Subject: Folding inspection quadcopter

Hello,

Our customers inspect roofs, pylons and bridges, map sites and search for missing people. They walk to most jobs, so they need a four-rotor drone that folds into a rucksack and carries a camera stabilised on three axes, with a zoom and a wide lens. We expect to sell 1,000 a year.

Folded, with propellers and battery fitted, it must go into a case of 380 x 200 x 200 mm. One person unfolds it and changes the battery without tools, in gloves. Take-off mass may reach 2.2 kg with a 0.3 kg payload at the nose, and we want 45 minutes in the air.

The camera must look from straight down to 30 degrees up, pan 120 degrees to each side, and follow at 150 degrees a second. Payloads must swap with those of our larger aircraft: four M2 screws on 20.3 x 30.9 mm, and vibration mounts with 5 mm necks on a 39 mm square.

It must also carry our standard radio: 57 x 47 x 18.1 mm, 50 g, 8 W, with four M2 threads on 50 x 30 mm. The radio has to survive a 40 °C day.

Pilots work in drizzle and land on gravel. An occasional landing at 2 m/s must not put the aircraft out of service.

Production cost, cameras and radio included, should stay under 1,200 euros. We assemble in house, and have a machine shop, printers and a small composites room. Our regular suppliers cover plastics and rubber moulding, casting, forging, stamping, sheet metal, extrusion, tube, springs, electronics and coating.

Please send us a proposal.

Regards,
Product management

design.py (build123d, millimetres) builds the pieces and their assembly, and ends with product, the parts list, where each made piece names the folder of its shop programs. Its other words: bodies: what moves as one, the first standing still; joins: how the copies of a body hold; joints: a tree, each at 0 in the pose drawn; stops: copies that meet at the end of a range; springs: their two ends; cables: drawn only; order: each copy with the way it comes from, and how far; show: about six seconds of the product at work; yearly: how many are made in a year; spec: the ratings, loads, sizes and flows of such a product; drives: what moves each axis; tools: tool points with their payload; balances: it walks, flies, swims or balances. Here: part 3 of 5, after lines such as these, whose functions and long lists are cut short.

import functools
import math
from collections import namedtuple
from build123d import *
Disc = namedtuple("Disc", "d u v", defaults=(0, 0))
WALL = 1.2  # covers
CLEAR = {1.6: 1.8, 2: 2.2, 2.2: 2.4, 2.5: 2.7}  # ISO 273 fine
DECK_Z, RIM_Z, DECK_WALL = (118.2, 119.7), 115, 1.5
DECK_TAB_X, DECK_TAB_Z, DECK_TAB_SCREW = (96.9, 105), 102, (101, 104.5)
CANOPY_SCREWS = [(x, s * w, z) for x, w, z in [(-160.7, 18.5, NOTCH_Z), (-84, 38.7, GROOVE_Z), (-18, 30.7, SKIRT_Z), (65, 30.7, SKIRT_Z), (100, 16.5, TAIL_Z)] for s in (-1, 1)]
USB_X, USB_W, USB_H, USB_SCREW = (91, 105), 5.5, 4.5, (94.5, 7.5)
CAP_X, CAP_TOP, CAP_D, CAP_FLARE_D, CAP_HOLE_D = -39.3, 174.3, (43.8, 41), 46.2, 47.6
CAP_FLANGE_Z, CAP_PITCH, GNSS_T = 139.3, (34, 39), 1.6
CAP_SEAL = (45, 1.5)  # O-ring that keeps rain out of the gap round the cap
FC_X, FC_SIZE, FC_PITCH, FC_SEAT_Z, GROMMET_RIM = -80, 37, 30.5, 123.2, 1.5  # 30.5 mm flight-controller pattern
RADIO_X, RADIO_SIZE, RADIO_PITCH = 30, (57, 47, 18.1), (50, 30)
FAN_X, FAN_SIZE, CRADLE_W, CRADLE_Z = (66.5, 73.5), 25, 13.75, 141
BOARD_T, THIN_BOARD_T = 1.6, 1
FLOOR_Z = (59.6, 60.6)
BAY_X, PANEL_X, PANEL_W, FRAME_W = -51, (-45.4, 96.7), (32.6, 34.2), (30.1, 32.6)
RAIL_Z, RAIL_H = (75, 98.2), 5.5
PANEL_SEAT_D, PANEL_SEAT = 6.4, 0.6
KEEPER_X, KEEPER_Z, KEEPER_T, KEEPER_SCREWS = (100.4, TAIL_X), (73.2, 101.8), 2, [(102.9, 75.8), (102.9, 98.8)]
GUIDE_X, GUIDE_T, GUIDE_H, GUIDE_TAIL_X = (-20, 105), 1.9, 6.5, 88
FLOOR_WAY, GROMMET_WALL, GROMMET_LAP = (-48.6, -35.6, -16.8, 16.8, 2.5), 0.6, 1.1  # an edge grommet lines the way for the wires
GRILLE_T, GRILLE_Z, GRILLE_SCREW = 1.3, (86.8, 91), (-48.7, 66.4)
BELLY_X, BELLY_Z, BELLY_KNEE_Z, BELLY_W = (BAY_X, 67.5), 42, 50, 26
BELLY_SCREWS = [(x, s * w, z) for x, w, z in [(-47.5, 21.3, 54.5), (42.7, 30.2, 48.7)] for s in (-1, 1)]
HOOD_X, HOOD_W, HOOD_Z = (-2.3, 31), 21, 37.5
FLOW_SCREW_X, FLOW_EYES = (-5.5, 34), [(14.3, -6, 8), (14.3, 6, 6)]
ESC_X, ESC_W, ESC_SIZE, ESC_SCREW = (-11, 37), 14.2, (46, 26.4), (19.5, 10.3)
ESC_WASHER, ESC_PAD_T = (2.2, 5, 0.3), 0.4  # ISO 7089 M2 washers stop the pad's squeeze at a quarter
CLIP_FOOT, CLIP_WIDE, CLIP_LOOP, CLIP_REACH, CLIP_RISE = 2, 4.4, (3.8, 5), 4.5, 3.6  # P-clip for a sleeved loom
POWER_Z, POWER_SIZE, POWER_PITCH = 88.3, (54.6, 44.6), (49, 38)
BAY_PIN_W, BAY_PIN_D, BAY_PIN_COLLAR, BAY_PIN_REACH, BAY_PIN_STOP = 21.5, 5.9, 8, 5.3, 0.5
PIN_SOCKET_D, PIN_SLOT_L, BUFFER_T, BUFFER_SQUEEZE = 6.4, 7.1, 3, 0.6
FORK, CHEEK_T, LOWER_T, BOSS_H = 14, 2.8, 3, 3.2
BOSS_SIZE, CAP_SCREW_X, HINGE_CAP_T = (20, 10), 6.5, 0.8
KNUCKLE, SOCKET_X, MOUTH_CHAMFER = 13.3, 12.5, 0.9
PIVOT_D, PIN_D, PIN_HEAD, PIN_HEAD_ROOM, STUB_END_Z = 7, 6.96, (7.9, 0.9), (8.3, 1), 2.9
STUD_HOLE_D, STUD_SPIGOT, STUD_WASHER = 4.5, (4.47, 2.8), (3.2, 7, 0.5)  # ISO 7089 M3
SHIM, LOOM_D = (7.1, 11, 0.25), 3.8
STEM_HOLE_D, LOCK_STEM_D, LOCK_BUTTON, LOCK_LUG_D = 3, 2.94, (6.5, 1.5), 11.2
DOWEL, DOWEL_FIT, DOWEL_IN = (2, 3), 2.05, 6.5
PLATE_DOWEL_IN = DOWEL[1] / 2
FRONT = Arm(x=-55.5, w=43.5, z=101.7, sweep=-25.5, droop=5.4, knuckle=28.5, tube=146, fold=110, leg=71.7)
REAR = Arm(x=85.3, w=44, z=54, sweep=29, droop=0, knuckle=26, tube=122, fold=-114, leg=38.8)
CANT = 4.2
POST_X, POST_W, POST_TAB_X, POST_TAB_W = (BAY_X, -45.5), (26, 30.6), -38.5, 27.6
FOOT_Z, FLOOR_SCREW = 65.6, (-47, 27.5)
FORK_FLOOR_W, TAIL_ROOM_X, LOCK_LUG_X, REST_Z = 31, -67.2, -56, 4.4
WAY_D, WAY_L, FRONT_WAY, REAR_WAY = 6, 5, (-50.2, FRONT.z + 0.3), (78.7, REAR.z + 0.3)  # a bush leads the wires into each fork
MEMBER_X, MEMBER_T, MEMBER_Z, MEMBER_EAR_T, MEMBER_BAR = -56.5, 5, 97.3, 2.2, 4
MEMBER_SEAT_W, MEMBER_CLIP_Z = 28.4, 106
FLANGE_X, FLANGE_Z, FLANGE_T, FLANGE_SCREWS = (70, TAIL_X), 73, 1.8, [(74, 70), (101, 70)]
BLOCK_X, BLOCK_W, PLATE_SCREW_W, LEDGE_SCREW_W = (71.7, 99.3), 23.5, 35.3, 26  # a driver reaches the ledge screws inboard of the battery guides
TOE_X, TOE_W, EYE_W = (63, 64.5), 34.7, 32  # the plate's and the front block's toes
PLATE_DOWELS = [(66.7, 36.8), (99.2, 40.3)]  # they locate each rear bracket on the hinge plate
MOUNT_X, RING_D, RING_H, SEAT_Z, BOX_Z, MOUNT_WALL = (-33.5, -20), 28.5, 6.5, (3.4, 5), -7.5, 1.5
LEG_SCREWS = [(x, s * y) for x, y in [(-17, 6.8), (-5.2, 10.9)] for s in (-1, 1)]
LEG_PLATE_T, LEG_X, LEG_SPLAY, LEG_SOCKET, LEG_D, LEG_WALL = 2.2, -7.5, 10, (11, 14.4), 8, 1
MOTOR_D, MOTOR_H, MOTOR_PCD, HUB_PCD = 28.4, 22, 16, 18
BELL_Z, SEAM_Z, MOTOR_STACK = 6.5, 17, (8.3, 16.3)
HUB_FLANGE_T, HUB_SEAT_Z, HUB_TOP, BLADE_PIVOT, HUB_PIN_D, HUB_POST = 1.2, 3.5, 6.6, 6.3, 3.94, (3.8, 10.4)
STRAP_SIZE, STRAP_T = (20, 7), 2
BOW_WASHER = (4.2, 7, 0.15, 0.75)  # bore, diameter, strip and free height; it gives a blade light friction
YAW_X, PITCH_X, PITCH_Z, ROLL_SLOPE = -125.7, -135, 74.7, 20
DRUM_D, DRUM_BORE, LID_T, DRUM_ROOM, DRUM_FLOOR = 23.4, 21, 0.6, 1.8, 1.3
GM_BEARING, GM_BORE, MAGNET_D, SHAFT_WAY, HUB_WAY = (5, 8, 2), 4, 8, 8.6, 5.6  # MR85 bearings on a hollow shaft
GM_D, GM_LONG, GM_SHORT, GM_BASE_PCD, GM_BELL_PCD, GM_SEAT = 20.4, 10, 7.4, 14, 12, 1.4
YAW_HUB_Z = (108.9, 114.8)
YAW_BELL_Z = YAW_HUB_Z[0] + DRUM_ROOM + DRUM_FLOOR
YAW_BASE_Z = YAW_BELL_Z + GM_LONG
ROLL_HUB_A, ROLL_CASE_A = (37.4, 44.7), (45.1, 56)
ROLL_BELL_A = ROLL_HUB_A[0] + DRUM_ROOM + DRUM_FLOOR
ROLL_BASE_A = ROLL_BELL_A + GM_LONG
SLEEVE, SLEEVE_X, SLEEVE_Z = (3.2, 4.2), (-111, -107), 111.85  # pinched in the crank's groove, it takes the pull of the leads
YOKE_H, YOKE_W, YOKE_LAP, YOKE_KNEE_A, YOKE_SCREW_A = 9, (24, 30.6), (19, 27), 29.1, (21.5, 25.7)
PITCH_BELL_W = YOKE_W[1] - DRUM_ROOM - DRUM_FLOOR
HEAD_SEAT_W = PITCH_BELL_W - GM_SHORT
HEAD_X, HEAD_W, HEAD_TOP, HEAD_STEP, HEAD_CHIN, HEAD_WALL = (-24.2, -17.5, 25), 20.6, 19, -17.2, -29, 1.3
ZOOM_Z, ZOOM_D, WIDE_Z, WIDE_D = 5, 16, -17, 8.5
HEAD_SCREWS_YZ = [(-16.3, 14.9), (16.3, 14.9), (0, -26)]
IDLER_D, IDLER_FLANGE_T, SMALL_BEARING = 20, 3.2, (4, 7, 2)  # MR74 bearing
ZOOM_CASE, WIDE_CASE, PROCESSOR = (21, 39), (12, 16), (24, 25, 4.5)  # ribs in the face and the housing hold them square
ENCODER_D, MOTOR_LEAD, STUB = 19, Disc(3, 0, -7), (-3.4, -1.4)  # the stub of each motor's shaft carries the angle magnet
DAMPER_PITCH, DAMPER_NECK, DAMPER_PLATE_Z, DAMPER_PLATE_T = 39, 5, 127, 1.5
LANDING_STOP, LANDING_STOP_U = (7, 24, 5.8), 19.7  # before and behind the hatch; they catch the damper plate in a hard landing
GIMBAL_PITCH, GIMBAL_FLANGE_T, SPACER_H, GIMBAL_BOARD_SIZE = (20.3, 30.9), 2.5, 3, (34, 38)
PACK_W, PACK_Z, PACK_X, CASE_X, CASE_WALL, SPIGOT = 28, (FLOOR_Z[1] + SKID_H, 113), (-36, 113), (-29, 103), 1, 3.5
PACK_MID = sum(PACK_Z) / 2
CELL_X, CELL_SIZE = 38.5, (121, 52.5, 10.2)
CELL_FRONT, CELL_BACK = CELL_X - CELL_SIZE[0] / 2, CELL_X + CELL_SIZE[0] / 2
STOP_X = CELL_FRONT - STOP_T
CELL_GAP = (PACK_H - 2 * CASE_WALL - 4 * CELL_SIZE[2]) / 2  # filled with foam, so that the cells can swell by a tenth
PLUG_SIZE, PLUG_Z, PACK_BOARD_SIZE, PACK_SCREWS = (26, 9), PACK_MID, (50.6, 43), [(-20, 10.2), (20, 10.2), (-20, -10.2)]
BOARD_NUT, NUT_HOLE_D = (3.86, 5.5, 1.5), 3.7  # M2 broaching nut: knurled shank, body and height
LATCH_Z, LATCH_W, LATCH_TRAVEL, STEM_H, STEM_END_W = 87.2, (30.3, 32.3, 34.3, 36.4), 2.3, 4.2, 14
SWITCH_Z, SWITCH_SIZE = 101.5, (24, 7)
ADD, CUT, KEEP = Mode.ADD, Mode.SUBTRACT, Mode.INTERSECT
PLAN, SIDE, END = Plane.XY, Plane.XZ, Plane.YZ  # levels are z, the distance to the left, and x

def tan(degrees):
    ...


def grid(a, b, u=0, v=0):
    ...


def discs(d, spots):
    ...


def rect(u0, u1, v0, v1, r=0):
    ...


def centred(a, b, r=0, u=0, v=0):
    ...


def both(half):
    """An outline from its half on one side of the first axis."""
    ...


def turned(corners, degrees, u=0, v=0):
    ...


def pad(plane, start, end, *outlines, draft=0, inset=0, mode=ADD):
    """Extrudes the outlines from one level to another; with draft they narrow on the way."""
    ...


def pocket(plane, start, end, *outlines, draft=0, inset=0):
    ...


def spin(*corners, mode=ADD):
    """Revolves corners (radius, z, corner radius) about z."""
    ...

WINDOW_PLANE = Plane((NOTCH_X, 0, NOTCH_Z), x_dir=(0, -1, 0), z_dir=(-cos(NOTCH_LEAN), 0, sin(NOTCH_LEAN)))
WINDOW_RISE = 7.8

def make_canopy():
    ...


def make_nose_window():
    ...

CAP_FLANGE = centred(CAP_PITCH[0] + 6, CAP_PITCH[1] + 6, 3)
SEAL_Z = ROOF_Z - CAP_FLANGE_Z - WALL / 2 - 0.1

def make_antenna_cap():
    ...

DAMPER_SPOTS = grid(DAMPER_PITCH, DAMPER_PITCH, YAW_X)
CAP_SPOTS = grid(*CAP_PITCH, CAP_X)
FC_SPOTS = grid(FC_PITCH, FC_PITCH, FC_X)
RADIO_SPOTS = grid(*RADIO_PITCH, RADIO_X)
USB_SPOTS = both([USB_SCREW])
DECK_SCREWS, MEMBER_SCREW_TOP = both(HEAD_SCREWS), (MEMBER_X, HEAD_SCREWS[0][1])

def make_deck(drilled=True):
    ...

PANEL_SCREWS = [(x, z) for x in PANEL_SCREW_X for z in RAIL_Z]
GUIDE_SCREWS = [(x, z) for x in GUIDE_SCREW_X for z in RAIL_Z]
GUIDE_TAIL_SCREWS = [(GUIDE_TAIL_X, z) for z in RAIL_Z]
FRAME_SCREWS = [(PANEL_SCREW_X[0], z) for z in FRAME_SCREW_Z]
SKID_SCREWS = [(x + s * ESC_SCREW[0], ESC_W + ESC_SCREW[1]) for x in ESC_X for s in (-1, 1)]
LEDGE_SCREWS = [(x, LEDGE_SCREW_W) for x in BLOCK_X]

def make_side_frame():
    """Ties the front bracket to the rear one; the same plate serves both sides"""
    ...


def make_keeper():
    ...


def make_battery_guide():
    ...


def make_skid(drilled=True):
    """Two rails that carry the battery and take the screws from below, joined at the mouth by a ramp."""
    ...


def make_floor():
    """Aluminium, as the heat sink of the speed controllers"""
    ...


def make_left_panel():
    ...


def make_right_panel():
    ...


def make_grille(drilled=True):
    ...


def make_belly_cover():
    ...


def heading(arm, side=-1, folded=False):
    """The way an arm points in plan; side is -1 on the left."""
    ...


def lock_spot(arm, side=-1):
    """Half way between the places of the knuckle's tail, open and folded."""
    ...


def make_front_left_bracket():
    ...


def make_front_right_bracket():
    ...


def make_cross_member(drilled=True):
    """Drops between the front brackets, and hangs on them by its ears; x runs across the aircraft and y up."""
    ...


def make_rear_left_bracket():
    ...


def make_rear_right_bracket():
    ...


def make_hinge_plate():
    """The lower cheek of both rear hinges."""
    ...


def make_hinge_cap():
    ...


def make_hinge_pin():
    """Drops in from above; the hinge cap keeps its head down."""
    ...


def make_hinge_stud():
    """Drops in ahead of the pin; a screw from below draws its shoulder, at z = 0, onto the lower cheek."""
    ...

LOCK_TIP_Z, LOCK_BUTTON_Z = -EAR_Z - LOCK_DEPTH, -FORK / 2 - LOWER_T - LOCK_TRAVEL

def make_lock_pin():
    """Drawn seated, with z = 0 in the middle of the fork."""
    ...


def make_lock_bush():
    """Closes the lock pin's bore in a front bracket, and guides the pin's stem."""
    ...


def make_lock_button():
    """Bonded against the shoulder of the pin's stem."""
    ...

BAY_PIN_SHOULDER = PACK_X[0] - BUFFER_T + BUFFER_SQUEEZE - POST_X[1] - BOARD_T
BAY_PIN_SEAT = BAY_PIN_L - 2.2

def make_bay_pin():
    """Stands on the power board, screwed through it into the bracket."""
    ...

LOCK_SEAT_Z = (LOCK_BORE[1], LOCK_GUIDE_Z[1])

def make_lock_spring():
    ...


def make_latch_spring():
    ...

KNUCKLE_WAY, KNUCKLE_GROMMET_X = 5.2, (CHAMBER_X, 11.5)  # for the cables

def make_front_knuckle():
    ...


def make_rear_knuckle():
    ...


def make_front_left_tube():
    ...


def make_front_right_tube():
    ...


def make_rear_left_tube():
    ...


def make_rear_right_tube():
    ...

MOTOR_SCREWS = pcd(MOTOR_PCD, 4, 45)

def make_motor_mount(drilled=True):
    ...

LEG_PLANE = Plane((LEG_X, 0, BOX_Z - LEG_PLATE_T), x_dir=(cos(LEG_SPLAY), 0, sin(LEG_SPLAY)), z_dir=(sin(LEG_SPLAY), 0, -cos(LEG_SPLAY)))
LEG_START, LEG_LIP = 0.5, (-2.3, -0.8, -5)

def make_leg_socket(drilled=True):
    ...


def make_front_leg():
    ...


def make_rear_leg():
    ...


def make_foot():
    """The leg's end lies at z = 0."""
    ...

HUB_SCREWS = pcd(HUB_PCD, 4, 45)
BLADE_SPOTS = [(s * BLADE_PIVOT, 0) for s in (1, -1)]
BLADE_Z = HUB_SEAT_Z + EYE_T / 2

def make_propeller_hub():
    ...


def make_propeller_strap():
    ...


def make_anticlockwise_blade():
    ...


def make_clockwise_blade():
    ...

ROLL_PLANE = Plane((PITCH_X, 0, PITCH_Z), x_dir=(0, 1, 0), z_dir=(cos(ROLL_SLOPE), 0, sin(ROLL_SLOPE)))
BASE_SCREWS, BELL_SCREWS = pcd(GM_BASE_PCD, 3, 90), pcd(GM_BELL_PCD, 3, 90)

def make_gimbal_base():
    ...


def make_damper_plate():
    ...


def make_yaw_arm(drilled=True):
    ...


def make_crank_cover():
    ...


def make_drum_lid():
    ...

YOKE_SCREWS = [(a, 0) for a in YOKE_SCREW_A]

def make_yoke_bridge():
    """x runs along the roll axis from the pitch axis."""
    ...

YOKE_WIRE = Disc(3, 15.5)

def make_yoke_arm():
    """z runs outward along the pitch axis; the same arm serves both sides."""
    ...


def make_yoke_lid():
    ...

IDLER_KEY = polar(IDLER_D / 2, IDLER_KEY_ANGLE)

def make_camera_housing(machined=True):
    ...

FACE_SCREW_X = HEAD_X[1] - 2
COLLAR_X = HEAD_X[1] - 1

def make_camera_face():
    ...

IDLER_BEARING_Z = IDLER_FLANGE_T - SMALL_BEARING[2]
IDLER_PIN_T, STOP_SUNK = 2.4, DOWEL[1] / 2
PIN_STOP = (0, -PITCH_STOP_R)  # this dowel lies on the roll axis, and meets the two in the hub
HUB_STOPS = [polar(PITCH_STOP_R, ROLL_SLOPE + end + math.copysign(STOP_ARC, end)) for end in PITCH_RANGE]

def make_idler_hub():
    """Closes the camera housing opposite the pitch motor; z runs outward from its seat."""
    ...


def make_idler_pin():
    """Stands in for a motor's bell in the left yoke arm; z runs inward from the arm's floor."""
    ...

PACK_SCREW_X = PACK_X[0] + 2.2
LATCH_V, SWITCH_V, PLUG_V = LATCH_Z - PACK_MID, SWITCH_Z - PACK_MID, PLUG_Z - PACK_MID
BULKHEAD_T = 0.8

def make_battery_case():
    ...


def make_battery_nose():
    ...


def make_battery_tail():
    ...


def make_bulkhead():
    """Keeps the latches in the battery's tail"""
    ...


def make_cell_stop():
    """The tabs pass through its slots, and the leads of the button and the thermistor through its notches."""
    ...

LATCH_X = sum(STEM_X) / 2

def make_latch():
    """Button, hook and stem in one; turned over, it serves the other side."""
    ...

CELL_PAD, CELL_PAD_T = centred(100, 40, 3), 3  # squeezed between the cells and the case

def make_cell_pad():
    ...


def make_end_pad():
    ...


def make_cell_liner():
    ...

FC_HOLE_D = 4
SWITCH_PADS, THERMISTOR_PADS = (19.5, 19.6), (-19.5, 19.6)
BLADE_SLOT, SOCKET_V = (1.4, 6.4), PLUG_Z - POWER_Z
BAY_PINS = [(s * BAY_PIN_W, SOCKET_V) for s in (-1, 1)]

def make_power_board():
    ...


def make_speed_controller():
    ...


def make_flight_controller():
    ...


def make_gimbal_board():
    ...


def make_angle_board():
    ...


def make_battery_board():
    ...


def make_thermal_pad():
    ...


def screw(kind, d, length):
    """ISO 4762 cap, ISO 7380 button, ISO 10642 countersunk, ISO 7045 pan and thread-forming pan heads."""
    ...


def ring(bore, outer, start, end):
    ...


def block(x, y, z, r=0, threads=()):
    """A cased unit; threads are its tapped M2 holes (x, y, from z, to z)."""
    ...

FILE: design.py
def damper():
    """A hollow ball; its necks are buttoned into the deck and the damper plate."""
    deck, gap, neck, lip = DECK_Z[1] - DECK_Z[0], DAMPER_PLATE_Z - DECK_Z[1], DAMPER_NECK / 2, 3.4
    top = gap + DAMPER_PLATE_T
    with BuildPart() as part:
        spin((1.5, -deck - 1.4), (neck, -deck - 1.4), (lip, -deck - 0.5), (lip, -deck), (neck, -deck), (neck, 0), (lip + 0.3, 0), (lip + 1.5, gap / 2, 6), (lip + 0.3, gap),
             (neck, gap), (neck, top), (lip, top), (lip, top + 0.5), (neck, top + 1.4), (1.5, top + 1.4), (1.5, gap - 0.8), (lip - 0.3, gap - 0.8), (lip + 0.6, gap / 2, 5), (lip - 0.3, 0.8), (1.5, 0.8))
    return part.part


def wire_clip():
    """The screw stands on z; the loop's axis runs along x."""
    bore, outer = CLIP_LOOP
    with BuildPart() as part:
        pad(PLAN, 0, CLIP_FOOT, [(-CLIP_WIDE / 2, -CLIP_REACH), (CLIP_WIDE / 2, -CLIP_REACH), (CLIP_WIDE / 2, 2.4, 2), (-CLIP_WIDE / 2, 2.4, 2)])
        pad(END, -CLIP_WIDE / 2, CLIP_WIDE / 2, Disc(outer, -CLIP_REACH, CLIP_RISE))
        pocket(END, -CLIP_WIDE / 2, CLIP_WIDE / 2, Disc(bore, -CLIP_REACH, CLIP_RISE))
        pocket(PLAN, 0, CLIP_FOOT, Disc(CLEAR[2]))
    return part.part


def dowel():
    r, length = DOWEL[0] / 2, DOWEL[1]
    with BuildPart() as pin:
        spin((0, 0), (r - 0.2, 0), (r, 0.2), (r, length - 0.2), (r - 0.2, length), (0, length))
    return pin.part


def stator_core(bore, outer, start, end):
    """Twelve teeth with shoes on a hub."""
    tooth = both([(bore / 2, 0.035 * outer), (0.455 * outer, 0.035 * outer), (0.465 * outer, 0.1 * outer), (0.488 * outer, 0.1 * outer), (outer / 2, 0)])
    with BuildPart() as core:
        pad(PLAN, start, end, Disc(bore + 0.1 * outer), *[turned(tooth, 30 * k) for k in range(12)])
        pocket(PLAN, start, end, Disc(bore))
    return core.part


def windings(bore, outer, start, end, overhang):
    """A coil on each tooth, and the ring that links them."""
    r0, r1 = bore / 2 + 0.06 * outer, 0.45 * outer
    coil_plan = both([(r0, r0 * tan(14)), (r1, r1 * tan(12))])
    with BuildPart() as coils:
        pad(PLAN, start - overhang, end + overhang, *[turned(coil_plan, 30 * k) for k in range(12)])
        add(ring(2 * r0, 2 * r0 + 1.2, start - overhang, start - overhang / 3))
        pocket(PLAN, start, end, *[turned(rect(bore / 2, outer / 2, -0.035 * outer, 0.035 * outer), 30 * k) for k in range(12)])
    return coils.part


def magnet_ring(outer, bore, start, end, magnet_z):
    """Steel flux ring with fourteen magnets."""
    iron = outer / 2 - 0.3 * (outer - bore) / 2 - 0.2
    wide = bore * 0.085
    with BuildPart() as part:
        add(ring(2 * iron, outer, start, end))
        pad(PLAN, *magnet_z, *[turned(rect(bore / 2, iron + 0.1, -wide, wide), 360 / 14 * k) for k in range(14)])
    return part.part


MOTOR_BEARINGS_Z = (2, 14)
MOTOR_THREADS = [(x, y, 0, 4) for x, y in MOTOR_SCREWS]


def motor_base():
    with BuildPart() as base:
        pad(PLAN, 0, 4, *[turned(rect(0, 11, -3, 3, 2.8), 45 + 90 * k) for k in range(4)], Disc(14))
        pad(PLAN, 4, MOTOR_STACK[0], Disc(12))
        pad(PLAN, MOTOR_STACK[0], 18, Disc(10.6))
        pocket(PLAN, 0, 6, Disc(9), *discs(2.5, MOTOR_SCREWS))
        pocket(PLAN, 6, 14, Disc(7.6))
        pocket(PLAN, 14, 18, Disc(9))
    return base.part


def motor_bell():
    with BuildPart() as bell:
        spin((2, 18), (2.8, 18), (2.8, 18.6), (MOTOR_D / 2 - 1.2, 18.6), (MOTOR_D / 2 - 1.2, SEAM_Z), (MOTOR_D / 2 - 0.2, SEAM_Z), (MOTOR_D / 2, SEAM_Z + 0.2), (MOTOR_D / 2, MOTOR_H, 0.6), (2, MOTOR_H))
        pocket(PLAN, 18, MOTOR_H, *[turned([(7, -2, 1), (12.4, -5.5, 1), (12.4, 5.5, 1), (7, 2, 1)], 90 * k) for k in range(4)], *discs(2, HUB_SCREWS))
    return bell.part


def motor_shaft():
    with BuildPart() as shaft:
        spin((0, 0.3), (2, 0.3), (2, 1.35), (1.6, 1.35), (1.6, 2), (2, 2), (2, MOTOR_H + 1.5), (0, MOTOR_H + 1.5))
    return shaft.part


def e_clip():
    with BuildPart() as clip:
        add(ring(3.2, 5.6, 1.4, 2))
        pocket(PLAN, 1.4, 2, rect(0, 4, -1.3, 1.3))
    return clip.part


GM_HUB_D = GM_BEARING[1] + 1.2


def gimbal_stack(length):
    return 2.5, length - 2.5


def gimbal_motor_base(length):
    with BuildPart() as base:
        pad(PLAN, 0, 1.7, Disc(GM_D))
        pad(PLAN, 1.7, length - 2, Disc(GM_HUB_D))
        pocket(PLAN, 0, length, Disc(GM_BEARING[1]))
        pocket(PLAN, 0, 1.7, *discs(1.6, BASE_SCREWS))
    return base.part


def gimbal_motor_bell(length):
    """With its hollow shaft, which runs back through the base to the angle magnet."""
    bore, shaft = GM_BORE / 2, GM_BEARING[0] / 2
    with BuildPart() as bell:
        spin((bore, STUB[0]), (shaft, STUB[0]), (shaft, length - 2), (shaft + 0.4, length - 2), (shaft + 0.4, length - 1.7), (GM_D / 2, length - 1.7), (GM_D / 2, length), (bore, length))
        pocket(PLAN, length - 1.7, length, *discs(1.6, BELL_SCREWS))
    return bell.part


def gnss_unit():
    with BuildPart() as unit:
        pad(PLAN, 0, GNSS_T, CAP_FLANGE)
        pad(PLAN, 0, -3, centred(24, 20, 1))
        pad(PLAN, GNSS_T, 30, Disc(26))
        pocket(PLAN, GNSS_T, 29, Disc(24))
        pocket(PLAN, 29, 30, Disc(10))
        pocket(PLAN, 0, GNSS_T, *discs(CLEAR[2.2], grid(*CAP_PITCH)))
    return unit.part


RADIO_THREADS = [(x, y, 0, 4.5) for x, y in grid(*RADIO_PITCH)]


def radio():
    length, width, high = RADIO_SIZE
    with BuildPart() as unit:
        add(block((-length / 2, length / 2), (-width / 2, width / 2), (0, high), 3, RADIO_THREADS))
        pocket(PLAN, high - 4, high, *[centred(length, 2.4, 0, 0, 4.4 * k) for k in range(-4, 5)])
    return unit.part


def fan():
    """Its axis runs along x."""
    with BuildPart() as unit:
        pad(END, *FAN_X, centred(FAN_SIZE, FAN_SIZE, 1.5))
        pocket(END, *FAN_X, Disc(FAN_SIZE - 1.4), *discs(2.2, grid(20, 20)))
        pad(END, FAN_X[0] + 0.5, FAN_X[1], Disc(12))
        pad(END, FAN_X[1] - 0.8, FAN_X[1], centred(FAN_SIZE - 1, 1.2), centred(1.2, FAN_SIZE - 1))
        pad(END, FAN_X[0] + 1, FAN_X[1] - 1.5, *[turned([(5.5, -1), (11.2, 1.2), (11.1, 1.9), (5.5, -0.3)], 360 / 7 * k) for k in range(7)])
    return unit.part


def o_ring():
    bore, cord = CAP_SEAL
    with BuildPart() as seal:
        Torus((bore + cord) / 2, cord / 2)
    return seal.part


def bow_washer():
    """Drawn at its free height."""
    bore, outer, strip, height = BOW_WASHER
    with BuildPart() as washer:
        with BuildSketch(SIDE):
            with BuildLine():
                for z in (0, strip):
                    ThreePointArc((-outer / 2 - 0.05, z - 0.02), (0, z + height - strip), (outer / 2 + 0.05, z - 0.02))
                for x in (-outer / 2 - 0.05, outer / 2 + 0.05):
                    Line((x, -0.02), (x, strip - 0.02))
            make_face()
        extrude(amount=outer, both=True)
        add(ring(bore, outer, -1, 2), mode=KEEP)
    return washer.part


def board_nut():
    shank, body, high = BOARD_NUT
    with BuildPart() as nut:
        spin((1, 0.1 - BOARD_T), (shank / 2, 0.1 - BOARD_T), (shank / 2, 0), (body / 2, 0), (body / 2, high), (1, high))
    return nut.part


USB_THREADS = [(x, y, 0, 3) for x, y in USB_SPOTS]


def usb_socket():
    with BuildPart() as unit:
        add(block((USB_X[0], 98), (-10, 10), (0, 3), 1, USB_THREADS))
        pad(END, USB_X[0], USB_X[1], rect(-USB_W, USB_W, 0, USB_H, 1))
        pocket(END, USB_X[1] - 6.2, USB_X[1], centred(8.34, 2.56, 1.2, 0, USB_H / 2))  # USB Type-C receptacle
    return unit.part


FLOW_Z = BELLY_Z + WALL
FLOW_THREADS = [(x, 0, FLOW_Z, FLOW_Z + 3) for x in FLOW_SCREW_X]


def flow_unit():
    with BuildPart() as unit:
        add(block((FLOW_SCREW_X[0] - 3, FLOW_SCREW_X[1] + 3), (-12, 12), (FLOW_Z, FLOW_Z + 3), 2, FLOW_THREADS))
        pad(PLAN, FLOW_Z, HOOD_Z + WALL + 0.5, centred(18, 23, 2, FLOW_EYES[0][0]))
        pad(PLAN, FLOW_Z, HOOD_Z + 0.3, *[Disc(d, x, y) for x, y, d in FLOW_EYES])
    return unit.part


def camera_module(d, size, length):
    """Barrel and case along x; the barrel's front lies at x = 0."""
    neck = COLLAR_X - HEAD_X[0] - 1.1
    with BuildPart() as unit:
        pad(END, 0, neck, Disc(d))
        pad(END, neck, length, centred(size, size, 2))
        pocket(END, 0, 2, Disc(d - 1.6))
    return unit.part


def lens(d):
    with BuildPart() as glass:
        with BuildSketch(PLAN):
            with BuildLine():
                Polyline((1.4, d / 2 - 0.8), (2, d / 2 - 0.8), (2, 0), (0.2, 0))
                TangentArc((0.2, 0), (1.4, d / 2 - 0.8), tangent=(0, 1))
            make_face()
        revolve(axis=Axis.X)
    return glass.part


def grommet():
    with BuildPart() as part:
        spin((1.15, -GROMMET_RIM), (3, -GROMMET_RIM), (3, 0), (FC_HOLE_D / 2, 0), (FC_HOLE_D / 2, BOARD_T), (3, BOARD_T), (3, BOARD_T + GROMMET_RIM), (1.15, BOARD_T + GROMMET_RIM))
    return part.part


def floor_grommet():
    """A U-section strip, laid round the opening; the floor's underside lies at z = 0."""
    t = FLOOR_Z[1] - FLOOR_Z[0]
    with BuildPart() as part:
        pad(PLAN, -GROMMET_WALL, 0, rect(*FLOOR_WAY), inset=-GROMMET_LAP)
        pad(PLAN, 0, t, rect(*FLOOR_WAY))
        pad(PLAN, t, t + GROMMET_WALL, rect(*FLOOR_WAY), inset=-GROMMET_LAP)
        pocket(PLAN, -GROMMET_WALL, t + GROMMET_WALL, rect(*FLOOR_WAY), inset=GROMMET_WALL)
    return part.part


def wire_bush():
    r, length = WAY_D / 2, WAY_L
    with BuildPart() as part:
        spin((r - 0.5, -length - 1), (r - 0.15, -length - 1), (r + 0.3, -length - 0.05), (r - 0.03, -length - 0.05), (r - 0.03, 0), (r + 0.7, 0), (r + 0.7, 0.6), (r - 0.5, 0.6, 0.5))
        pocket(PLAN, -length - 1, -1.5, centred(8, 1.2), centred(1.2, 8))
    return part.part


POWER_BLADE, SIGNAL_BLADES = 9, (-4.5, -1.5, 1.5, 3.5)
PLUG_BLADES = [centred(1, 6, 0, s * POWER_BLADE) for s in (-1, 1)] + [centred(0.6, 3, 0, y) for y in SIGNAL_BLADES]
SOCKET_GAP, BLADE_REACH, BLADE_FLOAT = 1.2, 4, 0.35  # the bay pins stop the pack before it reaches the socket's body; the plug's sprung contacts float
SOCKET_L = PACK_X[0] - POST_X[1] - BOARD_T - SOCKET_GAP


def blade_socket():
    with BuildPart() as part:
        pad(PLAN, 0, SOCKET_L, centred(*PLUG_SIZE, 0.5))
        pad(PLAN, SOCKET_L, SOCKET_L + SOCKET_GAP + BLADE_REACH, *PLUG_BLADES)
    return part.part


def blade_plug():
    with BuildPart() as part:
        pad(PLAN, 0, PACK_X[0] - CASE_X[0], centred(*PLUG_SIZE, 0.5))
        pocket(PLAN, -1.5, PACK_X[0] - CASE_X[0], *PLUG_BLADES, inset=-BLADE_FLOAT)
        pocket(PLAN, PACK_X[0] - CASE_X[0], PACK_X[0] - CASE_X[0] + 0.8, *PLUG_BLADES, inset=-BLADE_FLOAT - 0.3, draft=20)
    return part.part


def power_switch():
    with BuildPart() as part:
        pad(PLAN, -4.5, 0, centred(SWITCH_SIZE[0] + 3, SWITCH_SIZE[1] + 3, 2))
        pad(PLAN, 0, WALL, centred(*SWITCH_SIZE, 2), inset=0.1)
        pad(PLAN, WALL, WALL + 0.6, Disc(5.5, -7.5), *[Disc(1.6, x) for x in (-1, 2.3, 5.6, 8.9)])
    return part.part


def leg_antenna():
    with BuildPart() as part:
        spin((0, 0), (LEG_D / 2 - LEG_WALL - 0.04, 0), (LEG_D / 2 - LEG_WALL - 0.04, 6), (2, 6), (2, 58), (0, 58))
    return part.part


# ---------------------------------------------------------------- where every copy sits
PLACES = {}  # piece -> [(body, Location)]
BOUGHT = {}  # piece -> its entry in the product


def place(piece, body, *locations):
    PLACES.setdefault(piece, []).extend((body, at) for at in locations)


def on(plane, level, spots, facing=1, frame=Location()):
    """Places at spots on a level of the plane, with z along its normal, or against it."""
    return [frame * Location(plane) * Pos(u, v, level) * Rot(90 - 90 * facing, 0, 0) for u, v, *_ in spots]


def on_flanks(w, spots, facing=1):
    return on(SIDE, w, spots, facing) + on(SIDE, -w, spots, -facing)


def fasten(piece, size, body, locations):
    BOUGHT[piece] = {"bought": size, "finish": "blackened steel"}
    place(piece, body, *locations)


def fastener(piece):
    kind, size = BOUGHT[piece]["bought"].split()
    return screw(kind, *map(float, size.lstrip("M").split("x")))


def copies(piece, shape=None):
    return [at * (shape or fastener(piece)) for _, at in PLACES[piece]]


def named(piece, *bodies):
    return [f"{piece}-{k + 1}" for k, (body, _) in enumerate(PLACES[piece]) if not bodies or body in bodies]


HERE, ORIGIN = Location(), [(0, 0)]

# Airframe
for piece in ("Canopy", "Deck", "Left panel", "Right panel", "Grille", "Belly cover", "Front left bracket", "Front right bracket", "Rear left bracket", "Rear right bracket", "Flow sensor"):
    place(piece, "frame", HERE)
place("Nose window", "frame", Location(WINDOW_PLANE) * Pos(0, WINDOW_RISE, 0))
place("Status light", "frame", Pos(0, 0, DECK_Z[1]))
place("USB socket", "frame", Pos(0, 0, DECK_Z[1]))
place("Antenna cap", "frame", Pos(CAP_X, 0, CAP_FLANGE_Z))
place("Cap seal", "frame", Pos(CAP_X, 0, CAP_FLANGE_Z + SEAL_Z))
place("Satellite receiver", "frame", Pos(CAP_X, 0, CAP_FLANGE_Z - GNSS_T))
place("Radio", "frame", Pos(RADIO_X, 0, DECK_Z[1]))
place("Fan", "frame", Pos(0, 0, DECK_Z[1] + FAN_SIZE / 2))
FC_Z = FC_SEAT_Z + GROMMET_RIM
place("Flight controller", "frame", Pos(FC_X, 0, FC_Z))
place("Soft mount", "frame", *on(PLAN, FC_Z, FC_SPOTS))
place("Insert", "frame", *[Pos(x, y, z - WALL) for x, y, z in CANOPY_SCREWS])
place("Floor", "frame", Pos(0, 0, FLOOR_Z[0]))
place("Side frame", "frame", *on(SIDE, FRAME_W[0], ORIGIN), *on(SIDE, -FRAME_W[1], ORIGIN))
place("Keeper", "frame", *on(SIDE, FRAME_W[1], ORIGIN), *on(SIDE, -FRAME_W[1] - KEEPER_T, ORIGIN))
place("Battery guide", "frame", *on_flanks(FRAME_W[0], [(0, z) for z in RAIL_Z], -1))
place("Skid", "frame", Pos(0, 0, FLOOR_Z[1]))
place("Floor grommet", "frame", Pos(0, 0, FLOOR_Z[0]))
place("Wire bush", "frame", *on_flanks(FORK_FLOOR_W, [FRONT_WAY]), *on_flanks(EYE_W, [REAR_WAY]))
MEMBER_AT = Location(END) * Pos(0, 0, MEMBER_X - MEMBER_T / 2)
LOOM_CLIP_AT = MEMBER_AT * Pos(0, MEMBER_CLIP_Z, MEMBER_T) * Rot(0, 0, -90)
place("Cross member", "frame", MEMBER_AT)
place("Hinge plate", "frame", Pos(0, 0, REAR.z - FORK / 2 - LOWER_T))
place("Plate dowel", "frame", *on(PLAN, REAR.z - FORK / 2 - PLATE_DOWEL_IN, both(PLATE_DOWELS)))
POWER_AT = Location(END) * Pos(0, POWER_Z, POST_X[1])
place("Power board", "frame", POWER_AT)
place("Battery socket", "frame", POWER_AT * Pos(0, SOCKET_V, BOARD_T))
place("Bay pin", "frame", *on(PLAN, BOARD_T, BAY_PINS, frame=POWER_AT))
place("Buffer", "frame", *on(PLAN, BOARD_T + BAY_PIN_SHOULDER, BAY_PINS, frame=POWER_AT))
ESC_AT = [Pos(x, s * ESC_W, FLOOR_Z[0]) * Rot(180, 0, 90 + 90 * s) for x in ESC_X for s in (-1, 1)]
ESC_Z = FLOOR_Z[0] - ESC_WASHER[2] - BOARD_T
CLIP_SCREWS = [SKID_SCREWS[0], SKID_SCREWS[-1]]
CLIP_AT = [Pos(x, s * w, ESC_Z) * Rot(180, 0, 90 + 90 * s) for x, w in CLIP_SCREWS for s in (-1, 1)]
place("Thermal pad", "frame", *ESC_AT)
place("Controller washer", "frame", *on(PLAN, FLOOR_Z[0], both(SKID_SCREWS), -1))
place("Speed controller", "frame", *[at * Pos(0, 0, ESC_WASHER[2]) for at in ESC_AT])
place("Wire clip", "frame", *CLIP_AT, LOOM_CLIP_AT)
place("Skid insert", "frame", *on(PLAN, FLOOR_Z[1], both(SKID_SCREWS), -1))
fasten("Canopy screw", "ISO4762 M2x4", "frame", [Pos(*spot) for spot in CANOPY_SCREWS])
fasten("Cap screw", "TAPPING 2.2x9.5", "frame", on(PLAN, CAP_FLANGE_Z + WALL, CAP_SPOTS))
fasten("Controller screw", "TAPPING 2.2x9.5", "frame", on(PLAN, FC_Z + BOARD_T + GROMMET_RIM, FC_SPOTS))
fasten("Radio screw", "ISO4762 M2x5", "frame", on(PLAN, DECK_Z[0], RADIO_SPOTS, -1))
fasten("USB screw", "ISO4762 M2x4", "frame", on(PLAN, DECK_Z[0], USB_SPOTS, -1))
fasten("Deck screw", "ISO4762 M2x6", "frame", on(PLAN, DECK_Z[1], DECK_SCREWS))
fasten("Tie screw", "ISO4762 M2x8", "frame", on(PLAN, DECK_Z[1], both([MEMBER_SCREW_TOP])))
fasten("Member screw", "ISO7380 M2.5x8", "frame", on_flanks(MEMBER_SEAT_W, [(MEMBER_X, MEMBER_Z)]))
fasten("Loom screw", "ISO4762 M2x6", "frame", [LOOM_CLIP_AT * Pos(0, 0, CLIP_FOOT)])
fasten("Tab screw", "ISO4762 M2x4", "frame", on_flanks(PANEL_W[1] + 0.03, [DECK_TAB_SCREW]))
fasten("Front panel screw", "ISO4762 M2x6", "frame", on_flanks(PANEL_W[1] - PANEL_SEAT, PANEL_SCREWS[:2]))
fasten("Panel screw", "ISO4762 M2x4", "frame", on_flanks(PANEL_W[1] - PANEL_SEAT, PANEL_SCREWS[2:]))
fasten("Guide screw", "ISO10642 M2x5", "frame", on_flanks(FRAME_W[0] - GUIDE_T, GUIDE_SCREWS, -1))
fasten("Guide tail screw", "ISO10642 M2x4", "frame", on_flanks(FRAME_W[0] - GUIDE_T, GUIDE_TAIL_SCREWS, -1))
fasten("Frame screw", "ISO7045 M2x5", "frame", on_flanks(POST_TAB_W, FRAME_SCREWS, -1))
fasten("Flange screw", "ISO4762 M2x4", "frame", on_flanks(FRAME_W[1] + FLANGE_T, FLANGE_SCREWS))
fasten("Keeper screw", "ISO4762 M2x4", "frame", on_flanks(FRAME_W[1] + KEEPER_T, KEEPER_SCREWS))
fasten("Grille screw", "ISO10642 M2x4", "frame", on_flanks(FRAME_W[1] - 0.2, [GRILLE_SCREW]))
fasten("Front floor screw", "ISO7045 M2x4", "frame", on(PLAN, FLOOR_Z[0], both([FLOOR_SCREW]), -1))
fasten("Rear floor screw", "ISO4762 M2x5", "frame", on(PLAN, FLOOR_Z[1], both(LEDGE_SCREWS)))
fasten("Plate screw", "ISO4762 M2x8", "frame", on(PLAN, REAR.z - FORK / 2 - LOWER_T, both([(x, PLATE_SCREW_W) for x in BLOCK_X]), -1))
fasten("Power board screw", "ISO4762 M2x6", "frame", on(PLAN, BOARD_T, grid(*POWER_PITCH), frame=POWER_AT))
fasten("Bay pin screw", "ISO4762 M2x16", "frame", on(PLAN, BOARD_T + BAY_PIN_SEAT, BAY_PINS, frame=POWER_AT))
fasten("Skid screw", "ISO7045 M2x6", "frame", on(PLAN, ESC_Z, both(SKID_SCREWS[1:-1]), -1))
fasten("Clip screw", "ISO4762 M2x8", "frame", on(PLAN, ESC_Z - CLIP_FOOT, both(CLIP_SCREWS), -1))
fasten("Front belly screw", "ISO4762 M2x10", "frame", on(PLAN, BELLY_SCREWS[0][2], BELLY_SCREWS[:2], -1))
fasten("Belly screw", "ISO4762 M2x16", "frame", on(PLAN, BELLY_SCREWS[2][2], BELLY_SCREWS[2:], -1))
fasten("Sensor screw", "ISO4762 M2x4", "frame", on(PLAN, BELLY_Z, [(x, 0) for x in FLOW_SCREW_X], -1))

# Arms: name, sizes, side, sense of the rotor seen from above, and the angle at which its blades stand
ARMS = [("front left", FRONT, -1, -1, 237), ("front right", FRONT, 1, 1, 91), ("rear left", REAR, -1, 1, 108), ("rear right", REAR, 1, -1, 242)]
HINGE_AT, TUBE_AT, MOUNT_AT, ROTOR_AT, BLADE_AT = {}, {}, {}, {}, {}

for name, arm, side, sense, angle in ARMS:
    end, body, rotor = name.split()[0].capitalize(), f"{name} arm", f"{name} rotor"
    pivot = Pos(arm.x, side * arm.w, arm.z)
    hinge = HINGE_AT[name] = pivot * Rot(0, 0, heading(arm, side))
    tube = TUBE_AT[name] = hinge * Pos(SOCKET_X, 0, 0) * Rot(0, arm.droop, 0)
    mount = MOUNT_AT[name] = tube * Pos(arm.tube - MOUNT_X[1], 0, 0) * Rot(sense * CANT, 0, 0)
    stator = mount * Pos(0, 0, SEAT_Z[1])
    bell = ROTOR_AT[name] = stator * Rot(0, 0, angle)
    hub, leg = bell * Pos(0, 0, MOTOR_H), mount * Location(LEG_PLANE) * Pos(0, 0, LEG_START)
    boss_top = FORK / 2 + CHEEK_T + BOSS_H
    under, lock = pivot * Pos(0, 0, -FORK / 2 - LOWER_T), Pos(*lock_spot(arm, side), arm.z)
    place("Hinge pin", "frame", pivot * Pos(0, 0, STUB_END_Z))
    place("Hinge stud", "frame", pivot * Pos(0, 0, -FORK / 2))
    place("Stud washer", "frame", under * Rot(180, 0, 0))
    fasten("Stud screw", "ISO7380 M3x6", "frame", on(PLAN, -STUD_WASHER[2], ORIGIN, -1, under))
    place("Hinge cap", "frame", pivot * Pos(0, 0, boss_top))
    fasten("Hinge cap screw", "ISO4762 M1.6x3", "frame", on(PLAN, boss_top + HINGE_CAP_T, [(-CAP_SCREW_X, 0), (CAP_SCREW_X, 0)], frame=pivot))
    place("Thrust washer", body, hinge * Pos(0, 0, -KNUCKLE / 2 - SHIM[2]), hinge * Pos(0, 0, KNUCKLE / 2))
    place(f"{end} knuckle", body, hinge)
    place("Knuckle grommet", body, hinge * Location(END))
    place("Lock spring", "frame", lock * Pos(0, 0, LOCK_SEAT_Z[0]))
    place("Lock pin", f"{name} lock", lock)
    place("Lock button", f"{name} lock", lock * Pos(0, 0, LOCK_BUTTON_Z - LOCK_BUTTON[1]))
    place(f"{name.capitalize()} tube", body, tube)
    place("Dowel", body, tube * Pos(DOWEL_IN, 0, -KNUCKLE / 2), mount * Pos(MOUNT_X[1] - DOWEL_IN, 0, -KNUCKLE / 2))
    place("Motor mount", body, mount)
    place("Leg socket", body, mount)
    fasten("Leg screw", "ISO4762 M1.6x6", body, on(PLAN, BOX_Z - LEG_PLATE_T, LEG_SCREWS, -1, mount))
    place(f"{end} leg", body, leg)
    place("Foot", body, leg * Pos(0, 0, arm.leg))
    if arm is FRONT:
        place("Leg antenna", body, leg * Pos(0, 0, 6))
        place("Lock bush", "frame", lock * Pos(0, 0, -FORK / 2 - LOWER_T))
    fasten("Motor screw", "ISO7380 M2.5x5", body, on(PLAN, SEAT_Z[0], MOTOR_SCREWS, -1, mount))
    for piece in ("Motor base", "Motor stator", "Motor winding"):
        place(piece, body, stator)
    for piece in ("Motor bell", "Motor magnets", "Motor shaft", "Motor clip"):
        place(piece, rotor, bell)
    place("Motor bearing outer", body, *[stator * Pos(0, 0, z) for z in MOTOR_BEARINGS_Z])
    place("Motor bearing inner", rotor, *[bell * Pos(0, 0, z) for z in MOTOR_BEARINGS_Z])
    place("Propeller hub", rotor, hub)
    place("Propeller strap", rotor, hub * Pos(0, 0, HUB_TOP))
    place("Blade washer", rotor, *on(PLAN, HUB_TOP - BOW_WASHER[3], BLADE_SPOTS, frame=hub))
    fasten("Hub screw", "ISO7045 M2x4", rotor, on(PLAN, HUB_FLANGE_T, HUB_SCREWS, frame=hub))
    fasten("Blade screw", "ISO10642 M2x8", rotor, on(PLAN, HUB_TOP + STRAP_T, BLADE_SPOTS, frame=hub))
    for k in (1, 2):
        blade = BLADE_AT[name, k] = hub * Rot(0, 0, 180 * (k - 1)) * Pos(BLADE_PIVOT, 0, BLADE_Z)
        place("Anticlockwise blade" if sense > 0 else "Clockwise blade", f"{name} blade {k}", blade)

# Gimbal: each motor's place has z from its base to its bell
HEAD_AT = Pos(PITCH_X, 0, PITCH_Z)
YOKE_AT = HEAD_AT * Rot(0, -ROLL_SLOPE, 0)
GIMBAL_MOTORS = {"Yaw": (Pos(YAW_X, 0, YAW_BASE_Z) * Rot(0, 180, 0), GM_LONG, "frame", "yaw arm"),
                 "Roll": (Location(ROLL_PLANE) * Pos(0, 0, ROLL_BASE_A) * Rot(180, 0, 0), GM_LONG, "yaw arm", "yoke"),
                 "Pitch": (HEAD_AT * Location(SIDE) * Pos(0, 0, -HEAD_SEAT_W) * Rot(0, 180, 0), GM_SHORT, "camera", "yoke")}
YOKE_ARM_AT = [YOKE_AT * Rot(90, 0, 0), YOKE_AT * Rot(-90, 0, 0)]
for axis, (at, length, fixed, moving) in GIMBAL_MOTORS.items():
    bell = {"Yaw": at, "Roll": at * Rot(0, 0, 180), "Pitch": YOKE_ARM_AT[1] * Pos(0, 0, HEAD_SEAT_W) * Rot(0, 0, 90)}[axis]
    size = "Pitch motor" if axis == "Pitch" else "Gimbal motor"
    for part in ("base", "stator", "winding"):
        place(f"{size} {part}", fixed, at)
    for part in ("bell", "magnets"):
        place(f"{size} {part}", moving, bell)
    place(f"{size} bearing outer", fixed, at, at * Pos(0, 0, length - 4))
    place(f"{size} bearing inner", moving, bell, bell * Pos(0, 0, length - 4))
    place("Angle magnet", moving, bell)
    place("Angle board", fixed, at * Pos(0, 0, -GM_SEAT) * Rot(0, 180, 0))
    fasten("Stator screw", "ISO4762 M1.6x4", fixed, on(PLAN, -GM_SEAT - THIN_BOARD_T, BASE_SCREWS, -1, at))
    fasten("Bell screw", "ISO4762 M1.6x3", moving, on(PLAN, length + DRUM_FLOOR, BELL_SCREWS, frame=bell))
GIMBAL_BOARD_Z = DAMPER_PLATE_Z + DAMPER_PLATE_T + SPACER_H
place("Damper", "frame", *on(PLAN, DECK_Z[1], DAMPER_SPOTS))
place("Damper plate", "frame", Pos(YAW_X, 0, DAMPER_PLATE_Z))
place("Landing stop", "frame", *[Pos(YAW_X + s * LANDING_STOP_U, 0, DECK_Z[1]) for s in (-1, 1)])
place("Gimbal base", "frame", Pos(YAW_X, 0, 0))
place("Gimbal board", "frame", Pos(YAW_X, 0, GIMBAL_BOARD_Z))
place("Spacer", "frame", *on(PLAN, DAMPER_PLATE_Z + DAMPER_PLATE_T, grid(*GIMBAL_PITCH, YAW_X)))
fasten("Gimbal screw", "ISO7045 M2x8", "frame", on(PLAN, GIMBAL_BOARD_Z + THIN_BOARD_T, grid(*GIMBAL_PITCH, YAW_X)))
place("Yaw arm", "yaw arm", HERE)
place("Crank cover", "yaw arm", HERE)
place("Drum lid", "yaw arm", Pos(YAW_X, 0, YAW_HUB_Z[0] - LID_T))
place("Drum lid", "yoke", YOKE_AT * Location(END) * Pos(0, 0, ROLL_HUB_A[0] - LID_T))
place("Lead sleeve", "yaw arm", Location(END) * Pos(0, SLEEVE_Z, 0))
place("Yoke bridge", "yoke", YOKE_AT)
place("Hub grommet", "yaw arm", Pos(YAW_X, 0, YAW_BELL_Z - DRUM_FLOOR))
place("Hub grommet", "yoke", YOKE_AT * Location(END) * Pos(0, 0, ROLL_BELL_A - DRUM_FLOOR), *[at * Pos(0, 0, PITCH_BELL_W) for at in YOKE_ARM_AT])
place("Arm grommet", "yoke", *[at * Pos(YOKE_WIRE.u, 0, YOKE_W[0]) for at in YOKE_ARM_AT])
place("Yoke arm", "yoke", *YOKE_ARM_AT)
place("Yoke lid", "yoke", *[at * Pos(0, 0, YOKE_W[1]) for at in YOKE_ARM_AT])
fasten("Yoke screw", "ISO4762 M1.6x4", "yoke", [spot for at in YOKE_ARM_AT for spot in on(PLAN, YOKE_W[1] - DRUM_ROOM, YOKE_SCREWS, frame=at)])
IDLER_AT, IDLER_PIN_AT = HEAD_AT * Location(SIDE) * Pos(0, 0, HEAD_SEAT_W), YOKE_ARM_AT[0] * Pos(0, 0, PITCH_BELL_W) * Rot(0, 0, 90) * Rot(0, 180, 0)
place("Idler hub", "camera", IDLER_AT)
place("Idler key", "camera", IDLER_AT * Pos(*IDLER_KEY, -DOWEL[1] / 2))
place("Idler pin", "yoke", IDLER_PIN_AT)
place("Pin grommet", "yoke", IDLER_PIN_AT)
place("Stop dowel", "camera", *on(PLAN, IDLER_FLANGE_T - STOP_SUNK, HUB_STOPS, frame=IDLER_AT))
place("Stop dowel", "yoke", *on(PLAN, IDLER_PIN_T - STOP_SUNK, [PIN_STOP], frame=IDLER_PIN_AT))
place("Idler bearing outer", "camera", IDLER_AT * Pos(0, 0, IDLER_BEARING_Z))
place("Idler bearing inner", "yoke", IDLER_AT * Pos(0, 0, IDLER_BEARING_Z))
fasten("Idler screw", "ISO4762 M1.6x3", "yoke", on(PLAN, -DRUM_FLOOR, BELL_SCREWS, -1, IDLER_PIN_AT))
place("Camera housing", "camera", HEAD_AT)
place("Camera face", "camera", HEAD_AT)
for lens_name, z in (("Zoom", ZOOM_Z), ("Wide", WIDE_Z)):
    for part in ("camera", "lens"):
        place(f"{lens_name} {part}", "camera", HEAD_AT * Pos(HEAD_X[0] + 1.1, 0, z))
place("Video processor", "camera", HEAD_AT * Pos(HEAD_X[2] - HEAD_WALL, 0, 0) * Rot(0, -90, 0))
fasten("Face screw", "ISO4762 M1.6x5", "camera", on(END, FACE_SCREW_X, HEAD_SCREWS_YZ, -1, HEAD_AT))

# Battery
PACK_AT = Pos(0, 0, PACK_MID)
PACK_BOARD_AT = PACK_AT * Location(END) * Pos(0, 0, CASE_X[0])
CELL_Z = PACK_Z[0] + CASE_WALL + CELL_GAP
for piece in ("Battery case", "Battery nose", "Battery tail"):
    place(piece, "battery", PACK_AT)
place("Bulkhead", "battery", PACK_AT * Location(END) * Pos(0, 0, CASE_X[1] - BULKHEAD_T))
place("Cell", "battery", *[Pos(CELL_X, 0, CELL_Z + k * CELL_SIZE[2]) for k in range(4)])
place("Cell pad", "battery", Pos(CELL_X, 0, CELL_Z - CELL_PAD_T), Pos(CELL_X, 0, CELL_Z + 4 * CELL_SIZE[2]))
place("Cell stop", "battery", PACK_AT * Location(END) * Pos(0, 0, STOP_X))
place("End pad", "battery", PACK_AT * Location(END) * Pos(0, 0, CELL_BACK))
place("Cell liner", "battery", *on_flanks(CELL_SIZE[1] / 2, [(CELL_X, PACK_MID)]))
place("Battery board", "battery", PACK_BOARD_AT)
place("Battery plug", "battery", PACK_BOARD_AT * Pos(0, PLUG_V, 0))
place("Power switch", "battery", PACK_AT * Location(END) * Pos(0, SWITCH_V, PACK_X[1] - WALL))
place("Board nut", "battery", *on(PLAN, BOARD_T, PACK_SCREWS, frame=PACK_BOARD_AT))
fasten("Battery board screw", "ISO4762 M2x8", "battery", on(END, PACK_SCREW_X, PACK_SCREWS, -1, PACK_AT))
THERMISTOR_AT = Pos(CELL_FRONT + 6, THERMISTOR_PADS[0], CELL_Z + 4 * CELL_SIZE[2])
place("Thermistor", "battery", THERMISTOR_AT)
for name, turn in (("left latch", 180), ("right latch", 0)):
    at = Pos(0, 0, LATCH_Z) * Rot(turn, 0, 0)
    place("Latch", name, at)
    place("Latch spring", "battery", at * Pos(LATCH_X, WALL / 2, 0) * Rot(-90, 0, 0))


if __name__ == "__main__":
    gimbal_stator = {length: (GM_HUB_D, 16.6, *gimbal_stack(length)) for length in (GM_LONG, GM_SHORT)}
    small_outer, small_inner = ring(5.9, SMALL_BEARING[1], 0, SMALL_BEARING[2]), ring(SMALL_BEARING[0], 5.8, 0, SMALL_BEARING[2])
    motor_outer, motor_inner = ring(6.9, GM_BEARING[1], 0, GM_BEARING[2]), ring(GM_BEARING[0], 6.8, 0, GM_BEARING[2])
    assembly = Compound(children=[
        *copies("Floor", make_floor()),  # Floor
        *copies("Deck", make_deck()),  # Deck
        *copies("Canopy", make_canopy()),  # Canopy
        *copies("Nose window", make_nose_window()),  # Nose window
        *copies("Antenna cap", make_antenna_cap()),  # Antenna cap
        *copies("Cap seal", o_ring()),  # Cap seal
        *copies("Left panel", make_left_panel()),  # Left panel
        *copies("Right panel", make_right_panel()),  # Right panel
        *copies("Grille", make_grille()),  # Grille
        *copies("Belly cover", make_belly_cover()),  # Belly cover
        *copies("Side frame", make_side_frame()),  # Side frame
        *copies("Keeper", make_keeper()),  # Keeper
        *copies("Battery guide", make_battery_guide()),  # Battery guide
        *copies("Skid", make_skid()),  # Skid
        *copies("Front left bracket", make_front_left_bracket()),  # Front left bracket
        *copies("Front right bracket", make_front_right_bracket()),  # Front right bracket
        *copies("Rear left bracket", make_rear_left_bracket()),  # Rear left bracket
        *copies("Rear right bracket", make_rear_right_bracket()),  # Rear right bracket
        *copies("Cross member", make_cross_member()),  # Cross member
        *copies("Hinge plate", make_hinge_plate()),  # Hinge plate
        *copies("Plate dowel", dowel()),  # Plate dowel
        *copies("Hinge pin", make_hinge_pin()),  # Hinge pin
        *copies("Hinge stud", make_hinge_stud()),  # Hinge stud
        *copies("Stud washer", ring(*STUD_WASHER[:2], 0, STUD_WASHER[2])),  # Stud washer
        *copies("Hinge cap", make_hinge_cap()),  # Hinge cap
        *copies("Thrust washer", ring(*SHIM[:2], 0, SHIM[2])),  # Thrust washer
        *copies("Lock spring", make_lock_spring()),  # Lock spring
        *copies("Lock pin", make_lock_pin()),  # Lock pin
        *copies("Lock bush", make_lock_bush()),  # Lock bush
        *copies("Lock button", make_lock_button()),  # Lock button
        *copies("Front knuckle", make_front_knuckle()),  # Front knuckle
        *copies("Rear knuckle", make_rear_knuckle()),  # Rear knuckle
        *copies("Knuckle grommet", ring(KNUCKLE_WAY - 1, KNUCKLE_WAY - 0.04, *KNUCKLE_GROMMET_X)),  # Knuckle grommet
        *copies("Front left tube", make_front_left_tube()),  # Front left tube
        *copies("Front right tube", make_front_right_tube()),  # Front right tube
        *copies("Rear left tube", make_rear_left_tube()),  # Rear left tube
        *copies("Rear right tube", make_rear_right_tube()),  # Rear right tube
        *copies("Dowel", dowel()),  # Dowel
        *copies("Motor mount", make_motor_mount()),  # Motor mount
        *copies("Leg socket", make_leg_socket()),  # Leg socket
        *copies("Front leg", make_front_leg()),  # Front leg
        *copies("Rear leg", make_rear_leg()),  # Rear leg
        *copies("Foot", make_foot()),  # Foot
        *copies("Leg antenna", leg_antenna()),  # Leg antenna
        *copies("Motor base", motor_base()),  # Motor base
        *copies("Motor stator", stator_core(10.6, 23, *MOTOR_STACK)),  # Motor stator
        *copies("Motor winding", windings(10.6, 23, *MOTOR_STACK, 1.6)),  # Motor winding
        *copies("Motor bearing outer", ring(5.7, 9, 0, 4)),  # Motor bearing outer
        *copies("Motor bearing inner", ring(4, 5.6, 0, 4)),  # Motor bearing inner
        *copies("Motor shaft", motor_shaft()),  # Motor shaft
        *copies("Motor clip", e_clip()),  # Motor clip
        *copies("Motor magnets", magnet_ring(MOTOR_D, 23.5, BELL_Z, SEAM_Z, MOTOR_STACK)),  # Motor magnets
        *copies("Motor bell", motor_bell()),  # Motor bell
        *copies("Propeller hub", make_propeller_hub()),  # Propeller hub
        *copies("Propeller strap", make_propeller_strap()),  # Propeller strap
        *copies("Blade washer", bow_washer()),  # Blade washer
        *copies("Clockwise blade", make_clockwise_blade()),  # Clockwise blade
        *copies("Anticlockwise blade", make_anticlockwise_blade()),  # Anticlockwise blade
        *copies("Damper", damper()),  # Damper
        *copies("Damper plate", make_damper_plate()),  # Damper plate
        *copies("Landing stop", block(*[(-size / 2, size / 2) for size in LANDING_STOP[:2]], (0, LANDING_STOP[2]), 1)),  # Landing stop
        *copies("Gimbal base", make_gimbal_base()),  # Gimbal base
        *copies("Gimbal board", make_gimbal_board()),  # Gimbal board
        *copies("Spacer", ring(CLEAR[2], 4, 0, SPACER_H)),  # Spacer
        *copies("Yaw arm", make_yaw_arm()),  # Yaw arm
        *copies("Crank cover", make_crank_cover()),  # Crank cover
        *copies("Drum lid", make_drum_lid()),  # Drum lid
        *copies("Lead sleeve", ring(*SLEEVE, *SLEEVE_X)),  # Lead sleeve
        *copies("Hub grommet", ring(GM_BORE + 0.4, HUB_WAY - 0.04, 0, DRUM_FLOOR)),  # Hub grommet
        *copies("Arm grommet", ring(2, YOKE_WIRE.d - 0.04, 0, 4)),  # Arm grommet
        *copies("Yoke bridge", make_yoke_bridge()),  # Yoke bridge
        *copies("Yoke arm", make_yoke_arm()),  # Yoke arm
        *copies("Yoke lid", make_yoke_lid()),  # Yoke lid
        *copies("Gimbal motor base", gimbal_motor_base(GM_LONG)),  # Gimbal motor base
        *copies("Gimbal motor stator", stator_core(*gimbal_stator[GM_LONG])),  # Gimbal motor stator
        *copies("Gimbal motor winding", windings(*gimbal_stator[GM_LONG], 0.5)),  # Gimbal motor winding
        *copies("Gimbal motor bearing outer", motor_outer),  # Gimbal motor bearing outer
        *copies("Gimbal motor bearing inner", motor_inner),  # Gimbal motor bearing inner
        *copies("Gimbal motor magnets", magnet_ring(GM_D, 17, 2.1, GM_LONG - 1.7, gimbal_stack(GM_LONG))),  # Gimbal motor magnets
        *copies("Gimbal motor bell", gimbal_motor_bell(GM_LONG)),  # Gimbal motor bell
        *copies("Pitch motor base", gimbal_motor_base(GM_SHORT)),  # Pitch motor base
        *copies("Pitch motor stator", stator_core(*gimbal_stator[GM_SHORT])),  # Pitch motor stator
        *copies("Pitch motor winding", windings(*gimbal_stator[GM_SHORT], 0.5)),  # Pitch motor winding
        *copies("Pitch motor bearing outer", motor_outer),  # Pitch motor bearing outer
        *copies("Pitch motor bearing inner", motor_inner),  # Pitch motor bearing inner
        *copies("Pitch motor magnets", magnet_ring(GM_D, 17, 2.1, GM_SHORT - 1.7, gimbal_stack(GM_SHORT))),  # Pitch motor magnets
        *copies("Pitch motor bell", gimbal_motor_bell(GM_SHORT)),  # Pitch motor bell
        *copies("Angle magnet", ring(GM_BEARING[0] + 0.04, MAGNET_D, *STUB)),  # Angle magnet
        *copies("Angle board", make_angle_board()),  # Angle board
        *copies("Idler hub", make_idler_hub()),  # Idler hub
        *copies("Idler key", dowel()),  # Idler key
        *copies("Idler pin", make_idler_pin()),  # Idler pin
        *copies("Pin grommet", ring(1.9, 2.56, 0, 9.5)),  # Pin grommet
        *copies("Stop dowel", dowel()),  # Stop dowel
        *copies("Idler bearing outer", small_outer),  # Idler bearing outer
        *copies("Idler bearing inner", small_inner),  # Idler bearing inner
        *copies("Camera housing", make_camera_housing()),  # Camera housing
        *copies("Camera face", make_camera_face()),  # Camera face
        *copies("Zoom camera", camera_module(ZOOM_D, *ZOOM_CASE)),  # Zoom camera
        *copies("Zoom lens", lens(ZOOM_D)),  # Zoom lens
        *copies("Wide camera", camera_module(WIDE_D, *WIDE_CASE)),  # Wide camera
        *copies("Wide lens", lens(WIDE_D)),  # Wide lens
        *copies("Video processor", block(*[(-size / 2, size / 2) for size in PROCESSOR[:2]], (0, PROCESSOR[2]), 2)),  # Video processor
        *copies("Battery case", make_battery_case()),  # Battery case
        *copies("Battery nose", make_battery_nose()),  # Battery nose
        *copies("Battery tail", make_battery_tail()),  # Battery tail
        *copies("Bulkhead", make_bulkhead()),  # Bulkhead
        *copies("Latch", make_latch()),  # Latch
        *copies("Latch spring", make_latch_spring()),  # Latch spring
        *copies("Cell", block((-CELL_SIZE[0] / 2, CELL_SIZE[0] / 2), (-CELL_SIZE[1] / 2, CELL_SIZE[1] / 2), (0, CELL_SIZE[2]), 2)),  # Cell
        *copies("Cell pad", make_cell_pad()),  # Cell pad
        *copies("Cell stop", make_cell_stop()),  # Cell stop
        *copies("End pad", make_end_pad()),  # End pad
        *copies("Cell liner", make_cell_liner()),  # Cell liner
        *copies("Thermistor", block((-3, 3), (-2, 2), (0, 0.5), 0.5)),  # Thermistor
        *copies("Battery board", make_battery_board()),  # Battery board
        *copies("Board nut", board_nut()),  # Board nut
        *copies("Battery plug", blade_plug()),  # Battery plug
        *copies("Power switch", power_switch()),  # Power switch
        *copies("Power board", make_power_board()),  # Power board
        *copies("Battery socket", blade_socket()),  # Battery socket
        *copies("Bay pin", make_bay_pin()),  # Bay pin
        *copies("Buffer", ring(BAY_PIN_D - 0.1, BAY_PIN_COLLAR + 0.4, 0, BUFFER_T)),  # Buffer
        *copies("Speed controller", make_speed_controller()),  # Speed controller
        *copies("Thermal pad", make_thermal_pad()),  # Thermal pad
        *copies("Controller washer", ring(*ESC_WASHER[:2], 0, ESC_WASHER[2])),  # Controller washer
        *copies("Wire clip", wire_clip()),  # Wire clip
        *copies("Flight controller", make_flight_controller()),  # Flight controller
        *copies("Wire bush", wire_bush()),  # Wire bush
        *copies("Floor grommet", floor_grommet()),  # Floor grommet
        *copies("Soft mount", grommet()),  # Soft mount
        *copies("Satellite receiver", gnss_unit()),  # Satellite receiver
        *copies("Radio", radio()),  # Radio
        *copies("Fan", fan()),  # Fan
        *copies("Flow sensor", flow_unit()),  # Flow sensor
        *copies("USB socket", usb_socket()),  # USB socket
